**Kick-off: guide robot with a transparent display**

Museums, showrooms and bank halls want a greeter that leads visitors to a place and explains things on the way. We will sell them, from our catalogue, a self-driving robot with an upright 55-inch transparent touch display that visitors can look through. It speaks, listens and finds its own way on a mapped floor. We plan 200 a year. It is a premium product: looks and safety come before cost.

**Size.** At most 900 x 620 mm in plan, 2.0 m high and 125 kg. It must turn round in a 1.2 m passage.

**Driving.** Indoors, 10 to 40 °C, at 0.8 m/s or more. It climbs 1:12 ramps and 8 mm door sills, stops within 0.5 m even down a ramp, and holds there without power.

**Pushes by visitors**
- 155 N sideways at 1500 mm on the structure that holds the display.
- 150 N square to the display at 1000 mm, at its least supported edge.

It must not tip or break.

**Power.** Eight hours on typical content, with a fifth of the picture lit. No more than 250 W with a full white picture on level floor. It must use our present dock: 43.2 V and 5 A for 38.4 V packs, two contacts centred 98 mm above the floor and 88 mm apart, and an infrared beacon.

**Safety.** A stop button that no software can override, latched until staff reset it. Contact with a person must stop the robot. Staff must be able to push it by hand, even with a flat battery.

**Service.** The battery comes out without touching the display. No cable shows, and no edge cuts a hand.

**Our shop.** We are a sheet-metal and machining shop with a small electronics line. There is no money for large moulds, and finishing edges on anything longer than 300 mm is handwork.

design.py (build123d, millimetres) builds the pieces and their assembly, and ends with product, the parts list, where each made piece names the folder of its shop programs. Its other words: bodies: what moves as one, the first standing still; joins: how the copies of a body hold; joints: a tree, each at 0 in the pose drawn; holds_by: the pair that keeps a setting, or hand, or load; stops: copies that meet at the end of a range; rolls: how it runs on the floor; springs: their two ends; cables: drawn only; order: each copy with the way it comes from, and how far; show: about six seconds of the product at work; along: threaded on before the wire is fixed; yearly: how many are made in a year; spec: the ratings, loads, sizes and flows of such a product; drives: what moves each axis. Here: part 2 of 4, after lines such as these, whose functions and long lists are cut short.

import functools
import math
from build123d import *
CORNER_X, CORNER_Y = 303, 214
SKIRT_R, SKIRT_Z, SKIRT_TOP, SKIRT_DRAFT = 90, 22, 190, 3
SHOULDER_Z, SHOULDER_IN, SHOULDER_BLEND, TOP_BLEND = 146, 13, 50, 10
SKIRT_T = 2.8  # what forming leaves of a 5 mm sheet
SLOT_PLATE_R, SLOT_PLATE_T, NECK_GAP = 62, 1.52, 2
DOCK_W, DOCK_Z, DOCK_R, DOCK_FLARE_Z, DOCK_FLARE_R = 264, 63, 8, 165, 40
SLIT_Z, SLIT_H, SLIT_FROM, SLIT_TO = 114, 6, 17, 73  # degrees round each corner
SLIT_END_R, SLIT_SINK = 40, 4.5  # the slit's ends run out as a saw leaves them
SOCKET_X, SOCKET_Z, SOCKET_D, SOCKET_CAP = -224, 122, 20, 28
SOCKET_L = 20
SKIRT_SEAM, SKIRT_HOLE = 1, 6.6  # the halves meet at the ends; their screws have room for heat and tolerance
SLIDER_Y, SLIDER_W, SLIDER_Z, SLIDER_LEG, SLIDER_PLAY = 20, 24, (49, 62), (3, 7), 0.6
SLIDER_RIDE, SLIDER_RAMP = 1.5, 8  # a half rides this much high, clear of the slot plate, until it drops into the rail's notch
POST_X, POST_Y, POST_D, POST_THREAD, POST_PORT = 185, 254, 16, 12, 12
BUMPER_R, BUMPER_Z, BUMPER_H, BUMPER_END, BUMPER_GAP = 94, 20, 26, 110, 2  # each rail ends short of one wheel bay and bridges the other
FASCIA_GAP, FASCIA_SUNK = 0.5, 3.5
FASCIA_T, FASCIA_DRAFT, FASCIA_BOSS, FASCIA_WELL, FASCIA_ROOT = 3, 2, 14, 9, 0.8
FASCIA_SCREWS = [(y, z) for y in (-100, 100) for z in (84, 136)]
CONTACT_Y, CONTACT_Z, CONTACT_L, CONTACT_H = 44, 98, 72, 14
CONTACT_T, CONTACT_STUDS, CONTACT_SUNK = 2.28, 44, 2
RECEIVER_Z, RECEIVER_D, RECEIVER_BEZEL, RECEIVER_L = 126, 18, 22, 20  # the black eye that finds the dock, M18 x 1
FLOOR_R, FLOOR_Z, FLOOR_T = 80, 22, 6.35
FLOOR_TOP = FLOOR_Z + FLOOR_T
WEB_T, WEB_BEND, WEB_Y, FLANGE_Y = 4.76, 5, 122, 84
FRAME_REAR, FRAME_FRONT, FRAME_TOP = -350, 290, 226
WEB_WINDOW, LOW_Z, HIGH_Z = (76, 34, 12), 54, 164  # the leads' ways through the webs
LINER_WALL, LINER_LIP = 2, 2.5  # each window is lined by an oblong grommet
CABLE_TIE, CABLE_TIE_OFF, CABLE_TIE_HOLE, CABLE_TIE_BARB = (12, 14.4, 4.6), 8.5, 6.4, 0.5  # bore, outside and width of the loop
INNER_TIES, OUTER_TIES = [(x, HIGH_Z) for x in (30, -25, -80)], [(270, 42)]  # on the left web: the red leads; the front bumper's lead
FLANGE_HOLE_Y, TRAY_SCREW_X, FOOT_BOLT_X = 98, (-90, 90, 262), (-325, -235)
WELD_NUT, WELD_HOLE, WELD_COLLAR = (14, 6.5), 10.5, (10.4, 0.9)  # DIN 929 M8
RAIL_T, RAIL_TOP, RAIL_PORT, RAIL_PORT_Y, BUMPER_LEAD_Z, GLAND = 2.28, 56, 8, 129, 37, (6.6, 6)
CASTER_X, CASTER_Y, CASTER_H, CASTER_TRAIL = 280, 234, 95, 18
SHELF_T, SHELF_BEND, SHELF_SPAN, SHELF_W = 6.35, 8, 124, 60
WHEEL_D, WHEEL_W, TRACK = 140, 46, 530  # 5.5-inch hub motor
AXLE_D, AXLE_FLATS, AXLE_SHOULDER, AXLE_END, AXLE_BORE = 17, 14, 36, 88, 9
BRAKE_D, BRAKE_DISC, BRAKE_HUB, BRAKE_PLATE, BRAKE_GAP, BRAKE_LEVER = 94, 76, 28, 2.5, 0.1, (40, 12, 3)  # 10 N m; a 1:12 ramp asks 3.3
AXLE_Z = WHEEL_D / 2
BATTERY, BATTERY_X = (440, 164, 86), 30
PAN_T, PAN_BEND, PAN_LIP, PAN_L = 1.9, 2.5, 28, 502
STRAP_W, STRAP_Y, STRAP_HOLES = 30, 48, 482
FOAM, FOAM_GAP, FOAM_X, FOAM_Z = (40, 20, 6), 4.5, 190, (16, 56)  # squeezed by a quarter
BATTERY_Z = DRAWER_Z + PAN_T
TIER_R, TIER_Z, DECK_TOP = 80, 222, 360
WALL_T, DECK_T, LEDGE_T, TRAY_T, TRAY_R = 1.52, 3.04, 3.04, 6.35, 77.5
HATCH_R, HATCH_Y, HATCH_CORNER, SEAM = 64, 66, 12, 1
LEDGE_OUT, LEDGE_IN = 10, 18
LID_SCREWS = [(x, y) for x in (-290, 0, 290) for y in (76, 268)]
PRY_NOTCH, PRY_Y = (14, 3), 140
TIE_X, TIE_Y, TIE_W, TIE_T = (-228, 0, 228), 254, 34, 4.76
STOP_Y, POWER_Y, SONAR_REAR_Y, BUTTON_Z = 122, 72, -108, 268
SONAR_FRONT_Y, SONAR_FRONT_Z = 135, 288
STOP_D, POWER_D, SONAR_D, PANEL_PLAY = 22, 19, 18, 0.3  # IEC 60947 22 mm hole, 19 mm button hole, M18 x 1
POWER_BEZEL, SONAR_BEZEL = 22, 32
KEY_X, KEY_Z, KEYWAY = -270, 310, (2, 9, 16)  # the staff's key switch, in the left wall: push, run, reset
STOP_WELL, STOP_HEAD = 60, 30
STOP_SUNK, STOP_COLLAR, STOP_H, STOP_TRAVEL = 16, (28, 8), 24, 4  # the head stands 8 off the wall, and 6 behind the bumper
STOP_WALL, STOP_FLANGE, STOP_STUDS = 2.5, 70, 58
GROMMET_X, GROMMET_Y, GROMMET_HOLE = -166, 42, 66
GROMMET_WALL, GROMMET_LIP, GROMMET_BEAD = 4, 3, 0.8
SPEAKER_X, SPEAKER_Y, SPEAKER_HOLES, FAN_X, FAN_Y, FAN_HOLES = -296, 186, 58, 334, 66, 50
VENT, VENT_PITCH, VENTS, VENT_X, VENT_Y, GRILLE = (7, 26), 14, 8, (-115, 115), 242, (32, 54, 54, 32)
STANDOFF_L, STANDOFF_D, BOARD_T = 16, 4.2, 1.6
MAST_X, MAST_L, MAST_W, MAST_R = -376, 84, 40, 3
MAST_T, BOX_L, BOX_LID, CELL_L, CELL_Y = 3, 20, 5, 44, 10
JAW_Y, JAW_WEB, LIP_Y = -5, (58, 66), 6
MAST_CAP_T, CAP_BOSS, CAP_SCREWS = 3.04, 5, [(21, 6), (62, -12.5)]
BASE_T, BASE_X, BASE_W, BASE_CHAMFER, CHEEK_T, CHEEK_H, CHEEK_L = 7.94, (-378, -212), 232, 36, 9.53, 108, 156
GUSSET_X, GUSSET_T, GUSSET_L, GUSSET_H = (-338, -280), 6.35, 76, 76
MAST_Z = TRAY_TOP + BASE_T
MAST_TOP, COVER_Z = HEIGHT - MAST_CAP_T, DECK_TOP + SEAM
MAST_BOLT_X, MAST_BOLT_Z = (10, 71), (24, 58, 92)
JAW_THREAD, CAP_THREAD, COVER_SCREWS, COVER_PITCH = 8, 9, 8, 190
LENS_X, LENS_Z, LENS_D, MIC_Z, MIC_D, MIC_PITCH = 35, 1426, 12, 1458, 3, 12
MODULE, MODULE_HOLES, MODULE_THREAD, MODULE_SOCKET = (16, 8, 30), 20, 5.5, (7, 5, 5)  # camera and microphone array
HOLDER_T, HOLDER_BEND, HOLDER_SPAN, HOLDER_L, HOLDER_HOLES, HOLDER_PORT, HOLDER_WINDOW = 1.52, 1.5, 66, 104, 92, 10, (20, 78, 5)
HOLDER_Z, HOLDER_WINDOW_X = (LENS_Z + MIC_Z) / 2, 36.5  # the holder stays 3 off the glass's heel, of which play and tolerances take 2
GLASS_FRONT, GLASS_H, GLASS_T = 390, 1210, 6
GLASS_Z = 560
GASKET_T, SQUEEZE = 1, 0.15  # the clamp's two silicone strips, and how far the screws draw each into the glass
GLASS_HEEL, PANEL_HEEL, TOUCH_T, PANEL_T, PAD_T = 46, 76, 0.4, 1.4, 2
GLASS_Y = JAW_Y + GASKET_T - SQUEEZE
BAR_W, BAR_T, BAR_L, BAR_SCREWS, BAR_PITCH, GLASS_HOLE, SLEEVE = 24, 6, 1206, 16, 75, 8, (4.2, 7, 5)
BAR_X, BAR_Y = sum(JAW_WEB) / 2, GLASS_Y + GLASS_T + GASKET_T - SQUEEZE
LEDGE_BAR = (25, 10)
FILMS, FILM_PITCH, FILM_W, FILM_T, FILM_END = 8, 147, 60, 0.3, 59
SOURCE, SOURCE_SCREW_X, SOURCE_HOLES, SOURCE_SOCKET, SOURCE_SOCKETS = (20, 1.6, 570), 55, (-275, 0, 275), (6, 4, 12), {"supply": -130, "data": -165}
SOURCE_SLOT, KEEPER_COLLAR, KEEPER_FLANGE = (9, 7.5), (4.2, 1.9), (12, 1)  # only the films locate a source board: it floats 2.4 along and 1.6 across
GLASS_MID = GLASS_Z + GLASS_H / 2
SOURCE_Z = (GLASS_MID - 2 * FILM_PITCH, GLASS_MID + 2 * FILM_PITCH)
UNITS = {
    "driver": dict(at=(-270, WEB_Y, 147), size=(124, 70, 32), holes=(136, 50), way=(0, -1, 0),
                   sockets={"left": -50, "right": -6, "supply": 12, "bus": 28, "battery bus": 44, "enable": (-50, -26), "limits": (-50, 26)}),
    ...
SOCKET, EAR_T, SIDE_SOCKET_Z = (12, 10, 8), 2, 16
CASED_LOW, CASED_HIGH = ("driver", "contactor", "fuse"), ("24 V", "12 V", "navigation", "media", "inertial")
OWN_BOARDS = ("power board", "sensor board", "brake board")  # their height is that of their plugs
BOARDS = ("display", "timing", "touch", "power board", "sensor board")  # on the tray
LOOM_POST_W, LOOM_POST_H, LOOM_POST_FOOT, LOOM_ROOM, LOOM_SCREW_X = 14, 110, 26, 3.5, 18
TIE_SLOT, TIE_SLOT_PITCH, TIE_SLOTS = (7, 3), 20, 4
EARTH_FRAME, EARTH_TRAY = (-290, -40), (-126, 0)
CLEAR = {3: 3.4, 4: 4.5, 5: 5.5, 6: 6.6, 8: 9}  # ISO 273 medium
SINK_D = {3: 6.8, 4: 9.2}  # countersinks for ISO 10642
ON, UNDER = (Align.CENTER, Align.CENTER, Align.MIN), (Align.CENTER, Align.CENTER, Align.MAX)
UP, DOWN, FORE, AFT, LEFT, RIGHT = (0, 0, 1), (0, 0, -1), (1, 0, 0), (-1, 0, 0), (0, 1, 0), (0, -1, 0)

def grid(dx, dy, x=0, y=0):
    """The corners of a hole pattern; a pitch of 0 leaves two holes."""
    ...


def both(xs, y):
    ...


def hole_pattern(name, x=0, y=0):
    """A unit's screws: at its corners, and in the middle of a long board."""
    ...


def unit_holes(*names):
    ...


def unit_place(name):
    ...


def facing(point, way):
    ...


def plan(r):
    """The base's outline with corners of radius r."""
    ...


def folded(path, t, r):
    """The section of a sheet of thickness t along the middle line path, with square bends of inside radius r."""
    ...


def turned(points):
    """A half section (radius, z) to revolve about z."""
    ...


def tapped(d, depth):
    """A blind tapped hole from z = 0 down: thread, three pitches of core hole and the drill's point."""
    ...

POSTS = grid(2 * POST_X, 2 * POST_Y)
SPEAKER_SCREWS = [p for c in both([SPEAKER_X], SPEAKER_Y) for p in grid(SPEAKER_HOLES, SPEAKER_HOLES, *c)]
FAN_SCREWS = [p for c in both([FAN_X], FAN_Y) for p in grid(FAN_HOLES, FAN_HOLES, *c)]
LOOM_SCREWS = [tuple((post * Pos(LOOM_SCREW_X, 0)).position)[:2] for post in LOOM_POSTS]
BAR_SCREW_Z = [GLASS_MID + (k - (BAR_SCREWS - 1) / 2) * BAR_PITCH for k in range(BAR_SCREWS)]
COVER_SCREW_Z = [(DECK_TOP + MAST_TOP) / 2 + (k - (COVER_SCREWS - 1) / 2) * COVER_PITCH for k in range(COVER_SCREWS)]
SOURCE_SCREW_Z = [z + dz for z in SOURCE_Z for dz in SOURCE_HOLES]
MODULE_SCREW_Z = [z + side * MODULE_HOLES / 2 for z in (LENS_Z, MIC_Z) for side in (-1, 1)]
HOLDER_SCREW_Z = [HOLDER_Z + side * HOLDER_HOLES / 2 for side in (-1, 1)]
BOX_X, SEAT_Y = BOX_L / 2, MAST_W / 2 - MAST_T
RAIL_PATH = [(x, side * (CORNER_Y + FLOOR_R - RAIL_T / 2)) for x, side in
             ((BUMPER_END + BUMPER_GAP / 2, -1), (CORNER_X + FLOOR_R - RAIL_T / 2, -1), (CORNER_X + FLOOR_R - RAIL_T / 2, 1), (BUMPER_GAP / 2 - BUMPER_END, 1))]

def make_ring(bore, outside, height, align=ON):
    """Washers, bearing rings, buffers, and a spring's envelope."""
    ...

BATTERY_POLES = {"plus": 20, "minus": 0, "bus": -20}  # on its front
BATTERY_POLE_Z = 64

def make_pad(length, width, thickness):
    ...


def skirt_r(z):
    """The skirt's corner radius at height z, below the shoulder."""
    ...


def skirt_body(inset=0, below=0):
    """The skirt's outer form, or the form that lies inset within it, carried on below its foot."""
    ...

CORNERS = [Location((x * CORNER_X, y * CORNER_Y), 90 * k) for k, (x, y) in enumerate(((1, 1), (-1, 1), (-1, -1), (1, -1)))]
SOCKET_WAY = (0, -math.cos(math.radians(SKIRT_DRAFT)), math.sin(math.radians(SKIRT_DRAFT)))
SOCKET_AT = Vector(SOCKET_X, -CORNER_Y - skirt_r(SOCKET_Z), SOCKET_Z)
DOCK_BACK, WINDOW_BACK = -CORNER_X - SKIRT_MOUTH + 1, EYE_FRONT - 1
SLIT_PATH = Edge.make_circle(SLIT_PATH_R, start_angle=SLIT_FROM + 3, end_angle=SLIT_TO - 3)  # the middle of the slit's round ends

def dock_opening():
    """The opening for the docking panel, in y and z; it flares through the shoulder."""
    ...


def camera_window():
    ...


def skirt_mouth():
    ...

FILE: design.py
def skirt_half(side):
    """Half of a vacuum-formed tub, at its height above the floor; all openings are routed. With its two screws out it slides off sideways."""
    with BuildPart() as skirt:
        add(skirt_body())
        add(skirt_body(SKIRT_T, 1), mode=Mode.SUBTRACT)
        with BuildSketch(Plane.XY.offset(SKIRT_TOP)):
            add(skirt_mouth())
            with Locations(*POSTS):
                Circle(SKIRT_HOLE / 2)
        extrude(amount=-SKIRT_T, mode=Mode.SUBTRACT)
        with BuildSketch(Plane.YZ.offset(DOCK_BACK)):
            add(dock_opening())
        extrude(amount=60, dir=AFT, mode=Mode.SUBTRACT)
        with BuildSketch(Plane.YZ.offset(WINDOW_BACK)):
            add(camera_window())
        extrude(amount=30, mode=Mode.SUBTRACT)
        with Locations((0, 0, BUMPER_Z + BUMPER_H + BUMPER_GAP)):
            Box(800, 640, BUMPER_H + BUMPER_GAP, align=UNDER, mode=Mode.SUBTRACT)
        with BuildSketch(Plane.XY.offset(SLIT_Z)):
            with Locations(*CORNERS):
                SlotArc(SLIT_PATH, 2 * SLIT_END_R)
        extrude(amount=SLIT_H / 2, both=True, mode=Mode.SUBTRACT)
        with Locations(facing(SOCKET_AT, SOCKET_WAY)):
            Hole((SOCKET_D + 0.5) / 2, 2 * SKIRT_T)
        split(bisect_by=Plane((0, side * SKIRT_SEAM / 2, 0), z_dir=(0, side, 0)))
    return skirt.part


def make_left_skirt():
    return skirt_half(1)


def make_right_skirt():
    return skirt_half(-1)


def make_skirt_slider():
    """Cemented inside each end of a skirt half, it rides on the bumper rail and holds the seam in line."""
    wall = [(CORNER_X + skirt_r(z) - SKIRT_T / math.cos(math.radians(SKIRT_DRAFT)), z) for z in SLIDER_Z]
    outer, inner = CORNER_X + FLOOR_R + SLIDER_PLAY, CORNER_X + FLOOR_R - RAIL_T - SLIDER_PLAY
    (low, high), heel, toe, roof = SLIDER_Z, inner - SLIDER_LEG[0], RAIL_TOP - SLIDER_LEG[1], RAIL_TOP - SLIDER_RIDE
    with BuildPart() as slider:
        with BuildSketch(Plane.XZ) as section:
            Polygon(*wall, (heel, high), (heel, toe), (inner, toe), (inner, roof), (outer, roof), (outer, low), align=None)
            chamfer([section.vertices().sort_by_distance((*mouth, 0))[0] for mouth in ((inner, toe), (outer, low))], 1.5)
        extrude(amount=SLIDER_W / 2, both=True)
    return slider.part


LENS_FLANGE, LENS_T, STRIP = 9, 2, (2, 8)


def make_light_lens():
    """About the corner's centre. The flange is bonded inside the skirt; the nose fills the slit."""
    inner = lambda dz: skirt_r(SLIT_Z + dz) - SKIRT_T - 0.1
    nose, back = SLIT_H / 2 - 0.3, inner(0) - LENS_T
    with BuildPart() as lens:
        flange = turned([(back, -LENS_FLANGE), (inner(-LENS_FLANGE), -LENS_FLANGE), (inner(LENS_FLANGE), LENS_FLANGE), (back, LENS_FLANGE)])
        revolve(flange.rotate(Axis.Z, SLIT_FROM - 6), Axis.Z, SLIT_TO - SLIT_FROM + 12)
        face = turned([(back, -nose), (skirt_r(SLIT_Z - nose), -nose), (skirt_r(SLIT_Z + nose), nose), (back, nose)])
        revolve(face.rotate(Axis.Z, SLIT_FROM), Axis.Z, SLIT_TO - SLIT_FROM)
    return lens.part


STRIP_R = skirt_r(SLIT_Z) - SKIRT_T - 0.1 - LENS_T


def make_light_strip():
    with BuildPart() as strip:
        section = turned([(STRIP_R - STRIP[0], -STRIP[1] / 2), (STRIP_R, -STRIP[1] / 2), (STRIP_R, STRIP[1] / 2), (STRIP_R - STRIP[0], STRIP[1] / 2)])
        revolve(section.rotate(Axis.Z, SLIT_FROM), Axis.Z, SLIT_TO - SLIT_FROM)
        with Locations(Rot(0, 0, 45) * Plane((STRIP_R - STRIP[0] / 2, 0, 0), LEFT, AFT).location):
            add(keyed_socket())
    return strip.part


POST_L = SKIRT_TOP - SKIRT_T - SLOT_PLATE_T - FLOOR_TOP


def make_skirt_post():
    with BuildPart() as post:
        Cylinder(POST_D / 2, POST_L, align=ON)
        chamfer(post.edges().filter_by(GeomType.CIRCLE), 0.5)
        with Locations(facing((0, 0, POST_L), UP), facing((0, 0, 0), DOWN)):
            add(tapped(5, POST_THREAD), mode=Mode.SUBTRACT)
    return post.part


def make_bumper():
    """A pressure-sensitive safety edge, bent to the rail."""
    thick = BUMPER_R - FLOOR_R
    path = [(x if x < CORNER_X else CORNER_X + FLOOR_R + thick / 2, math.copysign(CORNER_Y + FLOOR_R + thick / 2, y)) for x, y in RAIL_PATH]
    with BuildPart() as edge:
        with BuildSketch():
            add(folded(path, thick, FLOOR_R))
        extrude(amount=BUMPER_H, dir=UP)
        rims = edge.edges().group_by(Axis.Z)
        fillet([e for e in rims[0] + rims[-1] if math.hypot(max((e @ 0.5).X - CORNER_X, 0), max(abs((e @ 0.5).Y) - CORNER_Y, 0)) > BUMPER_R - 1], 5)
        with Locations(facing((CORNER_X + FLOOR_R, RAIL_PORT_Y, BUMPER_LEAD_Z - BUMPER_Z), AFT)):
            Cylinder(GLAND[0] / 2, GLAND[1], align=ON)
    return edge.part


def fascia_x(z):
    return -CORNER_X - skirt_r(z) + FASCIA_SUNK


CONTACT_X = round(fascia_x(CONTACT_Z) + CONTACT_SUNK, 1)
CONTACT_AT = [Plane((CONTACT_X, side * CONTACT_Y, CONTACT_Z), LEFT, AFT) for side in (-1, 1)]
RECEIVER_AT, RECEIVER_WAY = (fascia_x(RECEIVER_Z), 0, RECEIVER_Z), (SOCKET_WAY[1], 0, SOCKET_WAY[2])


def fascia_form(t):
    """The docking panel's outer form with the contacts' beds, or the form that lies t within it."""
    low, high, half = DOCK_Z + SLIDER_RIDE + 2 * FASCIA_GAP, SKIRT_TOP - FASCIA_GAP, DOCK_W / 2 - FASCIA_GAP
    with BuildPart(mode=Mode.PRIVATE) as form:
        with BuildSketch(Plane.YZ.offset(FRAME_REAR)):
            with Locations((0, (low + high) / 2)):
                RectangleRounded(2 * (half - t), high - low - 2 * t, DOCK_R - t)
        extrude(amount=50, dir=AFT, taper=FASCIA_DRAFT)
        with BuildSketch(Plane.XZ) as side:
            Polygon((FRAME_REAR, low), (FRAME_REAR, SKIRT_TOP), (fascia_x(SHOULDER_Z) + SHOULDER_IN + t, SKIRT_TOP),
                    (fascia_x(SHOULDER_Z) + t, SHOULDER_Z), (fascia_x(low) + t, low), align=None)
            fillet(side.vertices().sort_by(Axis.X)[1], SHOULDER_BLEND - t)
        extrude(amount=half, both=True, mode=Mode.INTERSECT)
        front = [e for e in form.edges() if e.bounding_box().max.X < FRAME_REAR - 10]
        fillet([e for e in front if abs(e.center().Y) > half / 2 or not low + 2 * DOCK_R < e.center().Z < high - 2 * DOCK_R], FASCIA_T + 1 - t)
        with BuildSketch(*[c.offset(-t) for c in CONTACT_AT]):
            RectangleRounded(CONTACT_L + 0.6 + 2 * t, CONTACT_H + 0.6 + 2 * t, 2.3 + t)
        extrude(amount=2 * CONTACT_SUNK + t, taper=-FASCIA_DRAFT, mode=Mode.SUBTRACT)
        if t:
            fillet(form.edges(Select.NEW), FASCIA_ROOT)
    return form.part


def make_docking_panel():
    """The black moulding in the skirt's rear, at its place on the rear bulkhead. Its screws go in from outside, down four wells."""
    with BuildPart() as panel:
        add(fascia_form(0))
        add(fascia_form(FASCIA_T), mode=Mode.SUBTRACT)
        for y, z in FASCIA_SCREWS:
            depth, foot = FRAME_REAR - fascia_x(z), Plane((FRAME_REAR, y, z), LEFT, AFT)
            with BuildSketch(foot):
                Circle(FASCIA_BOSS / 2)
            extrude(amount=depth - FASCIA_T / 2, taper=-1)
            root = Vector(fascia_x(z) + FASCIA_T, y, z)
            fillet([e for e in panel.edges() if (e @ 0.5 - root).length < FASCIA_BOSS and abs((e @ 0.5 - root).X) < 0.6], FASCIA_ROOT)
            with BuildSketch(foot.offset(FASCIA_T)):
                Circle(FASCIA_WELL / 2)
            extrude(amount=depth, taper=-1, mode=Mode.SUBTRACT)
            fillet(panel.edges(Select.LAST).group_by(Axis.X)[-1], FASCIA_ROOT)
            with Locations(foot.offset(FASCIA_T)):
                Hole(CLEAR[4] / 2, FASCIA_T)
        with Locations(facing(RECEIVER_AT, AFT)):
            Hole(RECEIVER_D / 2 + PANEL_PLAY, 2 * FASCIA_T)
        with Locations(*CONTACT_AT):
            with Locations(*grid(CONTACT_STUDS, 0)):
                Hole(CLEAR[4] / 2, FASCIA_T)
    return panel.part


def make_charging_contact():
    with BuildPart() as contact:
        with BuildSketch():
            RectangleRounded(CONTACT_L, CONTACT_H, 2)
            with Locations(*grid(CONTACT_STUDS, 0)):
                Circle(4 / 2, mode=Mode.SUBTRACT)
        extrude(amount=CONTACT_T)
    return contact.part


# ======== Upper tier

def make_tray():
    """Carries the electronics. Speakers and fans work through it into the lidar slot; a port over each post lets a driver reach the skirt's screws."""
    with BuildPart() as tray:
        with BuildSketch():
            add(plan(TRAY_R))
            with Locations(*both([GROMMET_X], GROMMET_Y)):
                Circle(GROMMET_HOLE / 2, mode=Mode.SUBTRACT)
            with Locations(*both([SPEAKER_X], SPEAKER_Y), *both([FAN_X], FAN_Y)):
                for k, length in enumerate(GRILLE):
                    with Locations((0, (k - (len(GRILLE) - 1) / 2) * VENT_PITCH)):
                        SlotOverall(length, VENT[0], mode=Mode.SUBTRACT)
            with Locations(*both(VENT_X, VENT_Y)):
                with GridLocations(VENT_PITCH, 0, VENTS, 1):
                    SlotOverall(VENT[1], VENT[0], rotation=90, mode=Mode.SUBTRACT)
        extrude(amount=TRAY_T)
        for d, spots in ((CLEAR[4], both(TRAY_SCREW_X, FLANGE_HOLE_Y)), (CLEAR[8], both(FOOT_BOLT_X, FLANGE_HOLE_Y)), (POST_PORT, POSTS), (STANDOFF_D, unit_holes(*BOARDS)),
                         (4, unit_holes(*CASED_HIGH) + both(TIE_X, TIE_Y) + SPEAKER_SCREWS + FAN_SCREWS + LOOM_SCREWS + [EARTH_TRAY])):
            with Locations(*spots):
                Hole(d / 2)
    return tray.part


LOOM_POST_PATH = [(LOOM_POST_FOOT, PAN_T / 2), (LOOM_ROOM + PAN_T / 2, PAN_T / 2), (LOOM_ROOM + PAN_T / 2, LOOM_POST_H)]


def make_loom_post():
    """Origin under the loom, which is tied to it through the slots."""
    with BuildPart() as post:
        with BuildSketch(Plane.XZ):
            add(folded(LOOM_POST_PATH, PAN_T, PAN_BEND))
        extrude(amount=LOOM_POST_W / 2, both=True)
        with BuildSketch(Plane.YZ.offset(LOOM_ROOM)):
            with Locations(*[(0, LOOM_POST_H - (k + 0.5) * TIE_SLOT_PITCH) for k in range(TIE_SLOTS)]):
                SlotOverall(*TIE_SLOT)
        extrude(amount=PAN_T, mode=Mode.SUBTRACT)
        with Locations((LOOM_SCREW_X, 0)):
            Hole(CLEAR[4] / 2)
    return post.part


WALL_X = CORNER_X + TIER_R
WALL_PATH = [(x * (WALL_X - WALL_T / 2), y * (CORNER_Y + TIER_R - WALL_T / 2)) for x, y in ((0.2, 1), (-1, 1), (-1, -1), (1, -1), (1, 1), (0.2, 1))]
SONARS = [((WALL_X, SONAR_FRONT_Y, SONAR_FRONT_Z), FORE), ((WALL_X, -SONAR_FRONT_Y, SONAR_FRONT_Z), FORE), ((-WALL_X, SONAR_REAR_Y, BUTTON_Z), AFT)]
WELL_AT, POWER_AT, KEY_AT = (-WALL_X, STOP_Y, BUTTON_Z), (-WALL_X, POWER_Y, BUTTON_Z), (KEY_X, CORNER_Y + TIER_R, KEY_Z)
STOP_AT, WELL_STUDS = (STOP_SUNK - WALL_X, STOP_Y, BUTTON_Z), [(-WALL_X, y, z) for y, z in grid(STOP_STUDS, STOP_STUDS, STOP_Y, BUTTON_Z)]


def make_tier_wall():
    """One strip, rolled at the corners; its seam is welded and ground flush."""
    with BuildPart() as wall:
        with BuildSketch():
            add(plan(TIER_R))
            add(plan(TIER_R - WALL_T), mode=Mode.SUBTRACT)
        extrude(amount=DECK_TOP - TIER_Z)
        for d, (point, way) in [(STOP_WELL + 2 * STOP_WALL + PANEL_PLAY, (WELL_AT, AFT)), (POWER_D, (POWER_AT, AFT)), (POWER_D, (KEY_AT, LEFT)),
                                *[(SONAR_D, s) for s in SONARS]]:
            with Locations(facing(Vector(point) - Vector(0, 0, TIER_Z), way)):
                Hole((d + PANEL_PLAY) / 2, WALL_T)
        with Locations(*[facing((x, y, z - TIER_Z), AFT) for x, y, z in WELL_STUDS]):
            Hole(3 / 2, WALL_T)
    return wall.part


def make_stop_well():
    """Origin on the wall's face. It sinks the stop switch behind the bumper's line, and leaves room for fingers round the mushroom."""
    r = STOP_WELL / 2
    with BuildPart() as well:
        with BuildSketch(Plane.XY.offset(-WALL_T)):
            RectangleRounded(STOP_FLANGE, STOP_FLANGE, 6)
            Circle(r, mode=Mode.SUBTRACT)
            with Locations(*grid(STOP_STUDS, STOP_STUDS)):
                Circle(CLEAR[3] / 2, mode=Mode.SUBTRACT)
        extrude(amount=-STOP_WALL)
        revolve(turned([(0, -STOP_SUNK), (r - 2, -STOP_SUNK), (r, 2 - STOP_SUNK), (r, 0), (r + STOP_WALL, 0), (r + STOP_WALL, -STOP_SUNK - STOP_WALL),
                        (0, -STOP_SUNK - STOP_WALL)]), Axis.Z)
        Hole((STOP_D + PANEL_PLAY) / 2)
    return well.part


def hatch(grow):
    """The left hatch's outline, grown all round."""
    with BuildSketch(mode=Mode.PRIVATE) as outline:
        add(plan(HATCH_R + grow))
        split(bisect_by=Plane.XZ.offset(grow - HATCH_Y), keep=Keep.BOTTOM)
        fillet(outline.vertices().group_by(Axis.Y)[0], max(HATCH_CORNER + grow, 4))
    return outline.sketch


def make_deck():
    with BuildPart() as deck:
        with BuildSketch():
            add(plan(TIER_R - WALL_T))
            with PolarLocations(0, 2):
                add(hatch(0), mode=Mode.SUBTRACT)
            with Locations((MAST_X + MAST_L / 2, 0)):
                RectangleRounded(MAST_L + 2, MAST_W + 2, MAST_R + 1, mode=Mode.SUBTRACT)
        extrude(amount=DECK_T)
    return deck.part


def make_hatch_ledge():
    with BuildPart() as ledge:
        with BuildSketch():
            add(hatch(LEDGE_OUT))
            add(hatch(-LEDGE_IN), mode=Mode.SUBTRACT)
        extrude(amount=LEDGE_T)
        with Locations(*LID_SCREWS):
            Hole(3 / 2)
    return ledge.part


def make_lid():
    with BuildPart() as lid:
        with BuildSketch():
            add(hatch(-SEAM))
            with Locations(*grid(2 * (CORNER_X + HATCH_R - SEAM), 0, 0, PRY_Y)):
                RectangleRounded(2 * PRY_NOTCH[1], PRY_NOTCH[0], 2, mode=Mode.SUBTRACT)
        extrude(amount=DECK_T)
        with Locations(*[(x, y, DECK_T) for x, y in LID_SCREWS]):
            CounterSinkHole(CLEAR[3] / 2, SINK_D[3] / 2, counter_sink_angle=90)
    return lid.part


def make_wall_tie():
    """Origin at its screw; its square end is welded to the wall."""
    with BuildPart() as tie:
        with BuildSketch() as blank:
            with Locations((0, -10)):
                Rectangle(TIE_W, CORNER_Y + TIER_R - WALL_T - TIE_Y + 10, align=(Align.CENTER, Align.MIN))
            fillet(blank.vertices().group_by(Axis.Y)[0], 8)
            Circle(CLEAR[4] / 2, mode=Mode.SUBTRACT)
        extrude(amount=TIE_T)
    return tie.part


# ======== Mast

def make_foot_base():
    with BuildPart() as base:
        with BuildSketch() as blank:
            with Locations((sum(BASE_X) / 2, 0)):
                Rectangle(BASE_X[1] - BASE_X[0], BASE_W)
            chamfer(blank.vertices().group_by(Axis.X)[0], BASE_CHAMFER)
            fillet(blank.vertices(), 10)
            with Locations(*both(FOOT_BOLT_X, FLANGE_HOLE_Y)):
                Circle(CLEAR[8] / 2, mode=Mode.SUBTRACT)
        extrude(amount=BASE_T)
    return base.part


def make_foot_cheek():
    """Origin at the rear lower corner of the face that the spine is bolted to."""
    with BuildPart() as cheek:
        with BuildSketch(Plane.XZ):
            Polygon((-2, 0), (CHEEK_L, 0), (CHEEK_L, 16), (MAST_L + 6, CHEEK_H), (-2, CHEEK_H), align=None)
            with Locations(*[(x, z) for x in MAST_BOLT_X for z in MAST_BOLT_Z]):
                Circle(8 / 2, mode=Mode.SUBTRACT)
        extrude(amount=CHEEK_T)
    return cheek.part


def make_foot_gusset():
    with BuildPart() as gusset:
        with BuildSketch(Plane.YZ):
            Polygon((0, 10), (0, GUSSET_H), (-10, GUSSET_H), (-GUSSET_L, 10), (-GUSSET_L, 0), (-10, 0), align=None)
        extrude(amount=GUSSET_T / 2, both=True)
    return gusset.part


def spine_section():
    """Three closed cells, which bear the screen's twist. The cables lie over the middle one; the front one is the clamp's fixed jaw."""
    face, inside, roof, jaw = -MAST_W / 2, MAST_T - MAST_W / 2, CELL_Y - MAST_T, JAW_Y - MAST_T
    with BuildSketch(mode=Mode.PRIVATE) as section:
        Polygon((0, face), (MAST_L, face), (MAST_L, JAW_Y), (CELL_L, JAW_Y), (CELL_L, CELL_Y), (BOX_L, CELL_Y), (BOX_L, SEAT_Y), (0, SEAT_Y), align=None)
        fillet(section.vertices().group_by(Axis.Y)[0], MAST_R)
        for x0, x1, y1 in ((MAST_T, BOX_L - MAST_T, SEAT_Y - BOX_LID), (JAW_WEB[1], MAST_L - MAST_T, jaw)):
            with Locations((x0, inside)):
                RectangleRounded(x1 - x0, y1 - inside, 1, align=Align.MIN, mode=Mode.SUBTRACT)
        with BuildLine():
            FilletPolyline((BOX_L, inside), (JAW_WEB[0], inside), (JAW_WEB[0], jaw), (CELL_L - MAST_T, jaw), (CELL_L - MAST_T, roof), (BOX_L + CAP_BOSS, roof),
                           (BOX_L + CAP_BOSS, roof - CAP_BOSS), (BOX_L, roof - CAP_BOSS), radius=1, close=True)
        make_face(mode=Mode.SUBTRACT)
    return section.sketch


def holder_window():
    """Camera and microphones go straight in through it; drawn along the mast and across."""
    with BuildSketch(mode=Mode.PRIVATE) as opening:
        RectangleRounded(HOLDER_WINDOW[1], HOLDER_WINDOW[0], HOLDER_WINDOW[2])
    return opening.sketch


MICS = [(LENS_X + dx, MIC_Z + dz) for dx, dz in grid(MIC_PITCH, MIC_PITCH)]
LEDGE_SCREW_Z = GLASS_Z - 40


def make_mast_spine():
    with BuildPart() as spine:
        extrude(spine_section(), MAST_TOP - MAST_Z, dir=UP)
        side = lambda x, y, z: facing((x, y, z - MAST_Z), LEFT)
        with Locations(*[facing((x, 0, z), LEFT) for x in MAST_BOLT_X for z in MAST_BOLT_Z]):
            Hole(CLEAR[8] / 2, MAST_W)
        with Locations(*[side(BOX_X, SEAT_Y, z) for z in COVER_SCREW_Z]):
            Hole(3 / 2, BOX_LID)
        with BuildSketch(Plane((HOLDER_WINDOW_X, CELL_Y, HOLDER_Z - MAST_Z), UP, LEFT)):
            add(holder_window())
        extrude(amount=JAW_Y - MAST_T - 1 - CELL_Y, mode=Mode.SUBTRACT)
        with Locations(*[side(LENS_X, CELL_Y, z) for z in HOLDER_SCREW_Z]):
            Hole(3 / 2, MAST_T)
        with Locations(*[side(BAR_X, JAW_Y, z) for z in BAR_SCREW_Z]):
            add(tapped(4, JAW_THREAD), mode=Mode.SUBTRACT)
        with Locations(side(MAST_BOLT_X[1], JAW_Y, LEDGE_SCREW_Z)):
            Hole(3 / 2, MAST_T)
        with Locations(side(LENS_X, -MAST_W / 2, LENS_Z)):
            Hole(LENS_D / 2, MAST_T)
        with Locations(*[side(x, -MAST_W / 2, z) for x, z in MICS]):
            Hole(MIC_D / 2, MAST_T)
        with Locations(*[(x, y, MAST_TOP - MAST_Z) for x, y in CAP_SCREWS]):
            add(tapped(3, CAP_THREAD), mode=Mode.SUBTRACT)
    return spine.part


def cover_section():
    with BuildSketch(mode=Mode.PRIVATE) as section:
        Polygon((0, SEAT_Y), (MAST_L - MAST_T, SEAT_Y), (MAST_L - MAST_T, LIP_Y), (MAST_L, LIP_Y), (MAST_L, MAST_W / 2), (0, MAST_W / 2), align=None)
        fillet(section.vertices().group_by(Axis.Y)[-1], MAST_R - 0.5)
    return section.sketch


def make_mast_cover():
    with BuildPart() as cover:
        extrude(cover_section(), MAST_TOP - COVER_Z, dir=UP)
        with Locations(*[facing((BOX_X, MAST_W / 2, z - COVER_Z), LEFT) for z in COVER_SCREW_Z]):
            CounterSinkHole(CLEAR[3] / 2, SINK_D[3] / 2, counter_sink_angle=90)
    return cover.part


def make_mast_cap():
    with BuildPart() as cap:
        with BuildSketch():
            RectangleRounded(MAST_L, MAST_W, MAST_R, align=(Align.MIN, Align.CENTER))
        extrude(amount=MAST_CAP_T)
        with Locations(*[(x, y, MAST_CAP_T) for x, y in CAP_SCREWS]):
            CounterSinkHole(CLEAR[3] / 2, SINK_D[3] / 2, counter_sink_angle=90)
    return cap.part


LEDGE_L, LEDGE_X = GLASS_Z - PAD_T - MAST_Z, MAST_L - LEDGE_BAR[0] / 2


def make_glass_ledge():
    """Stands on the foot, closes the slot under the glass and carries its weight."""
    with BuildPart() as ledge:
        Box(*LEDGE_BAR, LEDGE_L, align=ON)
        for d, heights in ((CLEAR[8], MAST_BOLT_Z), (CLEAR[3], [LEDGE_SCREW_Z - MAST_Z])):
            with Locations(*[facing((MAST_BOLT_X[1] - LEDGE_X, 0, z), LEFT) for z in heights]):
                Hole(d / 2)
    return ledge.part

def make_clamp_bar():
    """Its screws pass through the glass and draw it against the jaw; the source boards lie over their heads."""
    with BuildPart() as bar:
        Box(BAR_W, BAR_T, BAR_L)
        with Locations(*[facing((0, BAR_T / 2, z - GLASS_MID), LEFT) for z in BAR_SCREW_Z]):
            CounterSinkHole(CLEAR[4] / 2, SINK_D[4] / 2, counter_sink_angle=90)
        with Locations(*[facing((SOURCE_SCREW_X - BAR_X, 0, z - GLASS_MID), LEFT) for z in SOURCE_SCREW_Z]):
            Hole(3 / 2)
    return bar.part


def make_clamp_pad():
    """One lies on the jaw and one on the bar, opposite each other."""
    with BuildPart() as pad:
        add(make_pad(BAR_L, BAR_W, GASKET_T))
        with GridLocations(BAR_PITCH, 0, BAR_SCREWS, 1):
            Hole(CLEAR[4] / 2)
    return pad.part


MODULE_BACK = MODULE[1] - SEAT_Y
HOLDER_PATH = [(y + HOLDER_T / 2, side * z / 2) for y, side, z in ((CELL_Y, -1, HOLDER_L), (CELL_Y, -1, HOLDER_SPAN), (MODULE_BACK, -1, HOLDER_SPAN),
                                                                   (MODULE_BACK, 1, HOLDER_SPAN), (CELL_Y, 1, HOLDER_SPAN), (CELL_Y, 1, HOLDER_L))]


def make_camera_holder():
    """Holds camera and microphones behind their holes in the spine's face."""
    with BuildPart() as holder:
        with BuildSketch(Plane.YZ):
            add(folded(HOLDER_PATH, HOLDER_T, HOLDER_BEND))
        extrude(amount=MODULE[0] / 2, both=True)
        for d, heights in ((CLEAR[3], MODULE_SCREW_Z + HOLDER_SCREW_Z), (HOLDER_PORT, (LENS_Z, MIC_Z))):
            with Locations(*[facing((0, 0, z - HOLDER_Z), LEFT) for z in heights]):
                Hole(d / 2)
    return holder.part


# ======== Display (bought)

def make_pane(heel, thickness):
    """A layer of the laminate, from heel in the mast to the free edge."""
    with BuildPart() as pane:
        with BuildSketch(Plane.XZ) as outline:
            with Locations((heel, 0)):
                Rectangle(GLASS_FRONT - MAST_X - heel, GLASS_H, align=(Align.MIN, Align.CENTER))
            fillet(outline.vertices().group_by(Axis.X)[-1], 3)
        extrude(amount=-thickness)
    return pane.part


def make_cover_glass():
    """Drilled for the clamp's screws before it is tempered."""
    with BuildPart() as glass:
        add(make_pane(GLASS_HEEL, GLASS_T))
        with Locations(*[facing((BAR_X, 0, z - GLASS_MID), LEFT) for z in BAR_SCREW_Z]):
            Hole(GLASS_HOLE / 2)
    return glass.part


PANEL_BACK, SOURCE_TOP = GLASS_Y + GLASS_T + TOUCH_T + PANEL_T, BAR_Y + BAR_T + SOURCE[1]


def make_driver_film():
    """Chip on film: bonded to the panel's edge, it passes over the clamp bar to the source board."""
    low, high, rise = PANEL_BACK + FILM_T / 2, SOURCE_TOP + FILM_T / 2, PANEL_HEEL - 1
    with BuildPart() as film:
        with BuildSketch():
            add(folded([(MAST_L - 1, low), (rise, low), (rise, high), (FILM_END, high)], FILM_T, 1))
        extrude(amount=FILM_W / 2, both=True)
        with Locations((rise - 5, high + 0.5)):
            Box(3, 0.8, 18)
    return film.part


def make_source_board():
    with BuildPart() as board:
        with Locations((GLASS_HEEL, 0)):
            Box(*SOURCE, align=(Align.MIN, Align.MIN, Align.CENTER))
        with BuildSketch(Plane.XZ):
            with Locations(*[(SOURCE_SCREW_X, z) for z in SOURCE_HOLES]):
                RectangleRounded(*SOURCE_SLOT, 2, rotation=90)
        extrude(amount=SOURCE[1], both=True, mode=Mode.SUBTRACT)
        with Locations(*[(GLASS_HEEL, SOURCE[1], z) for z in SOURCE_SOCKETS.values()]):
            Box(*SOURCE_SOCKET, align=(Align.MIN, Align.MIN, Align.CENTER))
    return board.part


def mast_module():
    """Origin on the inside of the spine's face; two threads and a socket in its back."""
    with BuildPart(mode=Mode.PRIVATE) as module:
        Box(*MODULE, align=(Align.CENTER, Align.MIN, Align.CENTER))
        with Locations(*[facing((0, MODULE[1], z), LEFT) for _, z in grid(0, MODULE_HOLES)]):
            Hole(3 / 2, MODULE_THREAD)
        with Locations((0, MODULE[1], 0)):
            Box(*MODULE_SOCKET, align=(Align.CENTER, Align.MIN, Align.CENTER))
    return module.part


def make_mast_camera():
    with BuildPart() as camera:
        add(mast_module())
        with Locations(facing((0, 0, 0), RIGHT)):
            Cylinder(LENS_D / 2 - 0.3, MAST_T - 0.3, align=ON)
    return camera.part


def make_microphones():
    with BuildPart() as array:
        add(mast_module())
        with Locations(*[facing((x, 0, z), RIGHT) for x, z in grid(MIC_PITCH, MIC_PITCH)]):
            Hole(MIC_D / 4, 1)
    return array.part


# ======== Electrical units (bought)

@functools.cache
def keyed_socket():
    """A socket with its latched plug in place."""
    with BuildPart(mode=Mode.PRIVATE) as socket:
        Box(*SOCKET, align=ON)
        with Locations((0, SOCKET[1] / 2)):
            Box(3, 2, SOCKET[2] - 2, align=ON)
    return socket.part


def socket_place(name, socket):
    """Where a socket stands on its unit, and the way that it faces."""
    unit = UNITS[name]
    spot, (length, width, height) = unit["sockets"][socket], unit["size"]
    if not isinstance(spot, tuple):
        x, y, _ = unit["way"]
        return Vector(x * length / 2 if x else spot, y * width / 2 if y else spot, SIDE_SOCKET_Z), Vector(unit["way"])
    return Vector(*spot, BOARD_T if name in BOARDS + OWN_BOARDS else height), Vector(UP)


def make_cased_unit(name, fins=0):
    """A closed unit on two ears."""
    unit = UNITS[name]
    (length, width, height), (dx, dy) = unit["size"], unit["holes"]
    with BuildPart() as case:
        with BuildSketch():
            RectangleRounded(max(length, dx + 12), max(width, dy + 12), 4)
        extrude(amount=EAR_T)
        with BuildSketch():
            RectangleRounded(length, width, 4)
        extrude(amount=height)
        if fins:
            with Locations((0, 0, height)):
                with GridLocations(0, 6, 1, fins):
                    Box(length - 12, 2, 6, align=ON)
        with Locations(*grid(dx, dy)):
            Hole(CLEAR[4] / 2)
        with Locations(*[facing(*socket_place(name, s)) for s in unit["sockets"]]):
            add(keyed_socket())
    return case.part


def bare_board(name):
    with BuildPart(mode=Mode.PRIVATE) as board:
        with BuildSketch():
            RectangleRounded(*UNITS[name]["size"][:2], 3)
            with Locations(*hole_pattern(name)):
                Circle(3.2 / 2, mode=Mode.SUBTRACT)
        extrude(amount=BOARD_T)
    return board.part


def make_open_unit(name):
    """A bought board with its main chip under a heat sink."""
    length, width, height = UNITS[name]["size"]
    with BuildPart() as board:
        add(bare_board(name))
        with Locations((0, 0, BOARD_T)):
            Box(length / 4, width / 3, height / 3, align=ON)
            with GridLocations(length / 20, 0, 5, 1):
                Box(1.5, width / 3, height, align=ON)
        with Locations(*[facing(*socket_place(name, s)) for s in UNITS[name]["sockets"]]):
            add(keyed_socket())
    return board.part


def make_power_board():
    with BuildPart() as board:
        add(bare_board("power board"))
    return board.part


def make_sensor_board():
    with BuildPart() as board:
        add(bare_board("sensor board"))
    return board.part


def make_brake_board():
    with BuildPart() as board:
        add(bare_board("brake board"))
    return board.part


SPEAKER_H, FAN, FAN_H = 34, 60, 15


def make_speaker():
    with BuildPart() as speaker:
        with BuildSketch():
            RectangleRounded(SPEAKER_HOLES + 12, SPEAKER_HOLES + 12, 6)
            with Locations(*grid(SPEAKER_HOLES, SPEAKER_HOLES)):
                Circle(CLEAR[4] / 2, mode=Mode.SUBTRACT)
        extrude(amount=EAR_T)
        revolve(turned([(0, 0), (32, 0), (32, 5), (20, 18), (25, 18), (25, SPEAKER_H), (0, SPEAKER_H)]), Axis.Z)
        revolve(turned([(0, 0), (29, 0), (10, 12), (0, 8)]), Axis.Z, mode=Mode.SUBTRACT)
    return speaker.part


def make_fan():
    with BuildPart() as fan:
        with BuildSketch():
            RectangleRounded(FAN, FAN, 4)
            Circle(FAN / 2 - 1.5, mode=Mode.SUBTRACT)
            with Locations(*grid(FAN_HOLES, FAN_HOLES)):
                Circle(CLEAR[4] / 2, mode=Mode.SUBTRACT)
            Circle(13)
        extrude(amount=FAN_H)
        with PolarLocations(20.5, 4):
            Box(18, 3, 2, align=ON)
        with PolarLocations(19.5, 7):
            with Locations((0, 0, 9)):
                Box(15, 12, 1, rotation=(35, 0, 0))
    return fan.part


def make_grommet():
    """Pushed in, bead first, until its lip lies on the tray."""
    seat, t = GROMMET_HOLE / 2, TRAY_T
    bore, lip = seat - GROMMET_WALL, seat + GROMMET_LIP
    with BuildPart() as ring:
        revolve(turned([(bore, -3), (seat - 0.5, -3), (seat + GROMMET_BEAD, -0.5), (seat + GROMMET_BEAD, 0), (seat, 0), (seat, t), (lip, t), (lip, t + 2), (bore, t + 2)]), Axis.Z)
    return ring.part


def make_web_grommet():
    """Origin on the web's outer face. Pushed in, bead first, it covers the window's cut edge all round."""
    length, height, r = WEB_WINDOW
    with BuildPart() as ring:
        for grow, z, thick in ((LINER_LIP, 0, LINER_WALL), (0, -WEB_T, WEB_T), (GROMMET_BEAD, -WEB_T - LINER_WALL, LINER_WALL)):
            with BuildSketch(Plane.XY.offset(z)):
                RectangleRounded(length + 2 * grow, height + 2 * grow, r + grow)
                RectangleRounded(length - 2 * LINER_WALL, height - 2 * LINER_WALL, r - LINER_WALL, mode=Mode.SUBTRACT)
            extrude(amount=thick)
    return ring.part


def make_cable_tie():
    """A push-mount tie: origin under its foot, and the split arrow head goes through the web."""
    r, barb = CABLE_TIE_HOLE / 2 - 0.1, CABLE_TIE_HOLE / 2 + CABLE_TIE_BARB
    with BuildPart() as tie:
        revolve(turned([(0, 2), (6, 2), (6, 0), (r, 0), (r, -WEB_T), (barb, -WEB_T), (r - 1, -WEB_T - 3), (0, -WEB_T - 3)]), Axis.Z)
        Box(3, 2 * barb, WEB_T + 3, align=UNDER, mode=Mode.SUBTRACT)
        with Locations(facing((-CABLE_TIE[2] / 2, 0, CABLE_TIE_OFF), FORE)):
            add(make_ring(*CABLE_TIE))
    return tie.part


ANTENNA, ANTENNA_AT = (80, 14, 4), (-270, 168)  # on the right web, behind the plastic skirt


def make_antenna():
    with BuildPart() as antenna:
        Box(ANTENNA[0], ANTENNA[2], ANTENNA[1], align=(Align.CENTER, Align.MAX, Align.CENTER))
    return antenna.part


# Panel parts: the panel's face is z = 0, the body lies below it.
BARREL_L, PANEL_NUT_T = 30, 4


def make_stop_body():
    collar, height = STOP_COLLAR[0] / 2, STOP_COLLAR[1]
    with BuildPart() as body:
        revolve(turned([(0, -BARREL_L), (STOP_D / 2, -BARREL_L), (STOP_D / 2, 0), (collar, 0), (collar, height - 2), (collar - 2, height),
                        (6.05, height), (6.05, -8), (0, -8)]), Axis.Z)
        with Locations(facing((0, 0, -BARREL_L), DOWN)):
            add(keyed_socket())
    return body.part


def make_stop_head():
    under = STOP_COLLAR[1] + STOP_TRAVEL
    with BuildPart() as head:
        revolve(turned([(0, STOP_TRAVEL - 8), (6, STOP_TRAVEL - 8), (6, under), (STOP_HEAD / 2, under), (STOP_HEAD / 2, STOP_H), (0, STOP_H)]), Axis.Z)
        fillet(head.edges().sort_by(Axis.Z)[-1], 5)
    return head.part


def make_panel_part(d, bezel, height, face, length=BARREL_L):
    """A threaded barrel behind a bezel, with a sunken face: power button, ultrasonic sensor, docking receiver or capped socket."""
    with BuildPart() as part:
        revolve(turned([(0, -length), (d / 2, -length), (d / 2, 0), (bezel / 2, 0), (bezel / 2, height / 2), (bezel / 2 - height / 2, height),
                        (face / 2 + 1, height), (face / 2, height - 1.5), (face / 2 - 1, height - 0.7), (0, height - 0.7)]), Axis.Z)
        with Locations(facing((0, 0, -length), DOWN)):
            add(keyed_socket())
    return part.part


def make_key_switch():
    with BuildPart() as switch:
        add(make_panel_part(POWER_D, POWER_BEZEL, 3, 15))
        Box(*KEYWAY, mode=Mode.SUBTRACT)
    return switch.part


# ======== Fasteners

def make_nut(d, flats, height):
    with BuildPart() as nut:
        with BuildSketch():
            RegularPolygon(flats / 2, 6, major_radius=False)
            Circle(d / 2, mode=Mode.SUBTRACT)
        extrude(amount=height)
    return nut.part


def make_weld_nut():
    with BuildPart() as nut:
        add(make_nut(8, *WELD_NUT))
        add(make_ring(8, *WELD_COLLAR, UNDER))
    return nut.part


def make_lock_nut(d, flats, hexagon, height):
    with BuildPart() as nut:
        add(make_nut(d, flats, hexagon))
        revolve(turned([(d / 2, hexagon), (0.47 * flats, hexagon), (0.4 * flats, height), (d / 2, height)]), Axis.Z)
    return nut.part


def make_screw(kind, d, length):
    """ISO 4762 cap, ISO 7380 button or ISO 10642 countersunk screw."""
    r = d / 2
    head = {"ISO4762": [(r, 0), ({3: 2.75, 4: 3.5, 5: 4.25, 6: 5, 8: 6.5}[d], 0), ({3: 2.75, 4: 3.5, 5: 4.25, 6: 5, 8: 6.5}[d], d), (0, d)],
            "ISO7380": [(r, 0), (0.95 * d, 0), (0.95 * d, 0.1 * d), (0.75 * d, 0.36 * d), (0.4 * d, 0.55 * d), (0, 0.55 * d)],
            "ISO10642": [(r, -0.62 * d), (1.12 * d, 0), (0, 0)]}[kind]
    key = {3: 2.5, 4: 3, 5: 4, 6: 5, 8: 6}[d] if kind == "ISO4762" else {3: 2, 4: 2.5, 5: 3}[d]
    with BuildPart() as screw:
        revolve(turned([(0, -length), (0.4 * d, -length), (r, 0.1 * d - length), *head]), Axis.Z)
        with BuildSketch(Plane.XY.offset(head[-1][1])):
            RegularPolygon(key / 2, 6, major_radius=False)
        extrude(amount=-0.4 * d, mode=Mode.SUBTRACT)
    return screw.part


def make_rod(d, length, align=ON):
    with BuildPart() as rod:
        Cylinder(d / 2, length, align=align)
    return rod.part


def make_shoulder_washer():
    """Its collar stands on the clamp bar and takes the screw's load; the source board stays free under its flange."""
    (collar, high), (flange, t) = KEEPER_COLLAR, KEEPER_FLANGE
    with BuildPart() as washer:
        revolve(turned([(0, 0), (collar / 2, 0), (collar / 2, high), (flange / 2, high), (flange / 2, high + t), (0, high + t)]), Axis.Z)
        Hole(3.1 / 2)
    return washer.part


# Kind, thread and length of each screw. All go in with medium threadlocker, but for those of lids, skirt, drawer, lidar, cameras and earth tags.
# Axle screws take 6 N m, shaft screws 9 N m, bar screws 1.5 N m (1.9 kN each)
# Spine and ledge bolts pass through hollow cells, and take 18 N m and no more
SCREWS = {
    "Caster screw": ("ISO4762", 6, 10), "Axle screw": ("ISO4762", 6, 25), "Drawer screw": ("ISO4762", 5, 10), "Post screw": ("ISO7380", 5, 16),
    "Skirt screw": ("ISO7380", 5, 12), "Bay screw": ("ISO4762", 4, 8), "Dock screw": ("ISO4762", 4, 10), "Lidar screw": ("ISO4762", 3, 8),
    "Bracket screw": ("ISO4762", 4, 8), "Camera screw": ("ISO4762", 3, 6), "Hat screw": ("ISO4762", 4, 8), "Tray screw": ("ISO4762", 4, 12),
    "Foot bolt": ("ISO4762", 8, 30), "Unit screw": ("ISO7380", 4, 8), "Fan screw": ("ISO7380", 4, 20), "Board screw": ("ISO7380", 3, 6),
    "Tie screw": ("ISO4762", 4, 12), "Lid screw": ("ISO10642", 3, 8), "Spine bolt": ("ISO4762", 8, 50), "Ledge bolt": ("ISO4762", 8, 35),
    "Ledge screw": ("ISO4762", 3, 14), "Bar screw": ("ISO10642", 4, 20), "Source screw": ("ISO7380", 3, 8), "Cover screw": ("ISO10642", 3, 8),
    "Cap screw": ("ISO10642", 3, 10), "Frame earth screw": ("ISO4762", 5, 8), "Tray earth screw": ("ISO4762", 4, 8), "Shaft screw": ("ISO4762", 6, 25),
    "Loom screw": ("ISO4762", 4, 8), "Handle screw": ("ISO7380", 5, 10), "Module screw": ("ISO7380", 3, 6), "Holder screw": ("ISO7380", 3, 6),
}
SCREW_FINISHES = {"Lid screw": "#f2f2f0 paint", "Cover screw": "#f2f2f0 paint", "Cap screw": "#f2f2f0 paint", "Dock screw": "blackened steel"}

# ======== Places
SIDES = (1, -1)  # left, right
HUBS = [Plane((0, side * TRACK / 2, AXLE_Z), FORE, (0, -side, 0)).location for side in SIDES]
HALVES = [Location((0, 0, 0), turn) for turn in (0, 180)]
IN_MAST = Pos(MAST_X, 0, 0)
WASHER_8, NUT_4, TAG_T = 1.6, 3.2, 1


def standing(spots, z, way=UP):
    return [facing((x, y, z), way) for x, y in spots]


def in_mast(x, y, heights):
    return [facing((MAST_X + x, y, z), LEFT) for z in heights]


def on_web(spots, y):
    return [facing((x, y, z), LEFT) for x, z in spots]


def behind(point, way, wall):
    """The place of a panel nut."""
    return facing(Vector(point) - Vector(way) * wall, -Vector(way))


CONTACT_STUD_AT = [c.location * Pos(x, y, 0) for c in CONTACT_AT for x, y in grid(CONTACT_STUDS, 0)]
CONTACT_TAG_AT = [p * facing((0, 0, -FASCIA_T - NUT_4), DOWN) for p in CONTACT_STUD_AT[1:3]]
FOAM_AT = [  # about the battery's foot: four on the battery under each strap, then four on the drawer's lips
    *[pad for s in SIDES for e in SIDES for pad in (Plane((e * FOAM_X, s * STRAP_Y, BATTERY[2]), FORE, UP), Plane((e * BATTERY[0] / 2, s * STRAP_Y, FOAM_Z[1]), UP, (e, 0, 0)))],
    *[Plane((e * FOAM_X, s * (BATTERY[1] / 2 + FOAM_GAP), FOAM_Z[0] - PAN_T), FORE, (0, -s, 0)) for s in SIDES for e in SIDES]]
CABLE_TIE_AT = [Plane((x, WEB_Y - WEB_T, z), FORE, RIGHT) for x, z in INNER_TIES] + [Plane((x, WEB_Y, z), FORE, LEFT) for x, z in OUTER_TIES]
SPINE_BOLT_Z = [MAST_Z + z for z in MAST_BOLT_Z]


# ======== Wiring
BEND, PLUG_ROOM = 3.3, 24  # bend radius in diameters; straight run behind a plug
RED, BLACK, GREY, BLUE, WHITE, EARTH = "red plastic", "black rubber", "grey plastic", "blue plastic", "white plastic", "green plastic"


def lead(d, finish, *corners, first="chassis"):
    """A cable in straight runs with round bends. Its first run and bend may lie on another body."""
    points = [Vector(p) for p in corners]
    ways = [(b - a).normalized() for a, b in zip(points, points[1:])]
    stations = [(points[0], ways[0])]
    for p, a, b in zip(points[1:], ways, ways[1:]):
        reach = BEND * d * math.tan(math.radians(a.get_angle(b)) / 2) + 1
        stations += [(p - a * reach, a), (p + b * reach, b)]
    stations.append((points[-1], ways[-1]))
    return {"d": d, "finish": finish,
            "through": [[first if k < 3 else "chassis", [round(v, 1) for v in p], [round(v, 3) for v in w]] for k, (p, w) in enumerate(stations)]}


def run(d, finish, start, end, z, *lanes):
    """A cable of the harness. From the last point of start it goes to height z, runs square to the walls and drops to the last point of end.

    lanes: the looms that it follows, in turn a y and an x; None first sends it off lengthwise. Corners too close for a bend are cut.
    """
    a, b = [(*tuple(way[-1])[:2], z) for way in (start, end)]
    corners, first = [a], len(lanes) % 2
    for k, lane in enumerate([*lanes, b[1 - first], b[first]]):
        x, y, _ = corners[-1]
        corners.append((x, y, z) if lane is None else (lane, y, z) if k % 2 else (x, lane, z))
    kept, room = [a], 2 * (BEND * d + 1)
    for corner in corners[1:-1]:
        if min(math.dist(corner, kept[-1]), math.dist(corner, b)) >= room:
            kept.append(corner)
    return lead(d, finish, *start, *kept, b, *end[::-1])


def leaving(point, way):
    """Out of a plug along its axis."""
    return [point] if abs(Vector(way).Z) > 0.9 else [point, Vector(point) + Vector(way) * PLUG_ROOM]


def plug(name, socket, shift=0):
    spot, way = socket_place(name, socket)
    height = UNITS[name]["size"][2] if name in OWN_BOARDS else SOCKET[2]
    start, ahead = [(unit_place(name) * Pos(spot + way * reach + Vector(shift, 0, 0))).position for reach in (height, height + 1)]
    return leaving(start, ahead - start)


def level(points, z):
    """Carries a way on, straight up or down to height z."""
    return [*points, (*tuple(points[-1])[:2], z)]


def grommet(side, column, row, z):
    """The foot of a way up through a grommet: power on the left, signals on the right."""
    return GROMMET_X + 11 * column, side * GROMMET_Y + 11 * row, z


def panel_lead(point, way, shift=0, length=BARREL_L):
    return leaving(Vector(point) - Vector(way) * (length + SOCKET[2]) + Vector(0, shift, 0), -Vector(way))


def light_lead(k):
    """From a corner light's plug, through a loop on the caster shelf that lets the skirt come off, a web's window and the right grommet."""
    at = lambda r: (CORNERS[k] * Pos(r * math.sqrt(0.5), r * math.sqrt(0.5), SLIT_Z)).position
    start, shelf, top = at(STRIP_R - STRIP[0] / 2 - SOCKET[2]), CASTER_H + SHELF_T + 3, 206
    end, side = math.copysign(1, start.X), math.copysign(1, start.Y)
    x, z = (192, 156) if end > 0 else (-162, 168)
    loop = [(end * lx, side * ly, shelf) for lx, ly in ((310, 230), (240, 230), (240, 206), (326, 206), (326, 182), (192, 182))]
    inside = [(-96, side * 98, top)] if end > 0 else [(-132, 84, top - 6), (-132, 4, top - 6)] if side > 0 else []
    return [start, at(54), *loop, (end * 192, side * 174, z), (x, side * 98, z), (x, side * 98, top), *inside,
            grommet(-1, *((1.8, 1), (0.9, 1.9), (-0.4, -2), (2, -0.9))[k], top)]


def socket_lead():
    """From the charging socket's plug, through a loop that lets the skirt come off, to the left grommet."""
    start = panel_lead(SOCKET_AT, SOCKET_WAY, length=SOCKET_L)
    return [*start, (-316, start[1].Y, 126), (-316, -150, 138), (-140, -150, 156), (-140, -20, 156), grommet(1, 1.6, -0.8, 156)]


def bumper_lead(end, x, window_z, z):
    """From a bumper's gland along the outside of a web, clear of the caster, in through a window and up."""
    gland, y = CORNER_X + FLOOR_R - GLAND[1], end * (WEB_Y + CABLE_TIE_OFF)
    lane = [(end * (gland - 12), end * RAIL_PORT_Y, BUMPER_LEAD_Z), (end * (gland - 34), y, OUTER_TIES[0][1]), (x, y, OUTER_TIES[0][1])]
    return [(end * gland, end * RAIL_PORT_Y, BUMPER_LEAD_Z), *lane, (x, y, window_z), (x, end * 106, window_z), (x, end * 106, z)]


def driver_lead(socket, y, z):
    """From the driver's lower edge in through the low window, and up behind the battery."""
    start = plug("driver", socket)
    return [*level(start, LOW_Z), (start[0].X, y, LOW_Z), (start[0].X, y, z)]


def switchgear_lead(name, socket, y, dy, dz):
    """From the fuse or the contactor in through a grommet as far as y, and aft through the ties, dy and dz off their middle."""
    start, lane, z = plug(name, socket), WEB_Y - WEB_T - CABLE_TIE_OFF + dy, HIGH_Z + dz
    first, last = INNER_TIES[0][0], INNER_TIES[-1][0]
    return [*level(start, z + dz), (start[0].X, y, z + dz), (first + 60, y, z + dz), (first + 16, lane, z), (last - 16, lane, z)]


def motor_lead(side, name):
    """Out of the axle, in a free sag along the web, and up into the driver; the right one crosses behind the battery."""
    end = level(plug("driver", name), LOW_Z)
    crossing = [(end[0].X, -end[0].Y, LOW_Z)] * (side < 0)
    return lead(7, BLACK, (0, side * (TRACK / 2 - 3), AXLE_Z), (0, side * 129, AXLE_Z), (-130, side * 136, LOW_Z - 12), *crossing, *end[::-1], first=name + " arm")


def brake_lead(side, name):
    """Aft out of a brake's magnet, in a free sag past the spring, and up to the brake board; the right one crosses behind the battery."""
    y, end, low = side * (TRACK / 2 - AXLE_SHOULDER - 3), plug("brake board", name + " brake")[0], LOW_Z - 10
    way = [(end.X, y, low), (end.X, y, end.Z)] if side > 0 else [(-160, y, low - 8), (-190, -128, low - 8), (-272, -128, low), (-272, 128, low), (-190, 128, low - 8),
                                                                (end.X, 170, low - 8), (end.X, 170, end.Z)]
    return lead(3, BLACK, (-BRAKE_D / 2, y, AXLE_Z), (-BRAKE_D / 2 - 12, y, AXLE_Z), (-100, y, low - 8), *way, end, first=name + " arm")


def pole(name):
    return leaving((BATTERY_X + BATTERY[0] / 2 + SOCKET[2], BATTERY_POLES[name], BATTERY_Z + BATTERY_POLE_Z), FORE)


def source_lead(k, socket, x, y):
    """From a source board aft into its lane of the mast's channel."""
    z, high = SOURCE_Z[k] + SOURCE_SOCKETS[socket], SOURCE_TOP + SOURCE_SOCKET[1] / 2
    return [(MAST_X + GLASS_HEEL, high, z), (MAST_X + x, high, z), (MAST_X + x, y, z - 24)]


def module_lead(z, x):
    """From the camera or the microphones out through the holder, into its lane of the mast's channel."""
    return [(MAST_X + LENS_X, MODULE_BACK + MODULE_SOCKET[1], z), (MAST_X + LENS_X, 14.5, z), (MAST_X + x, 14.5, z - 22)]
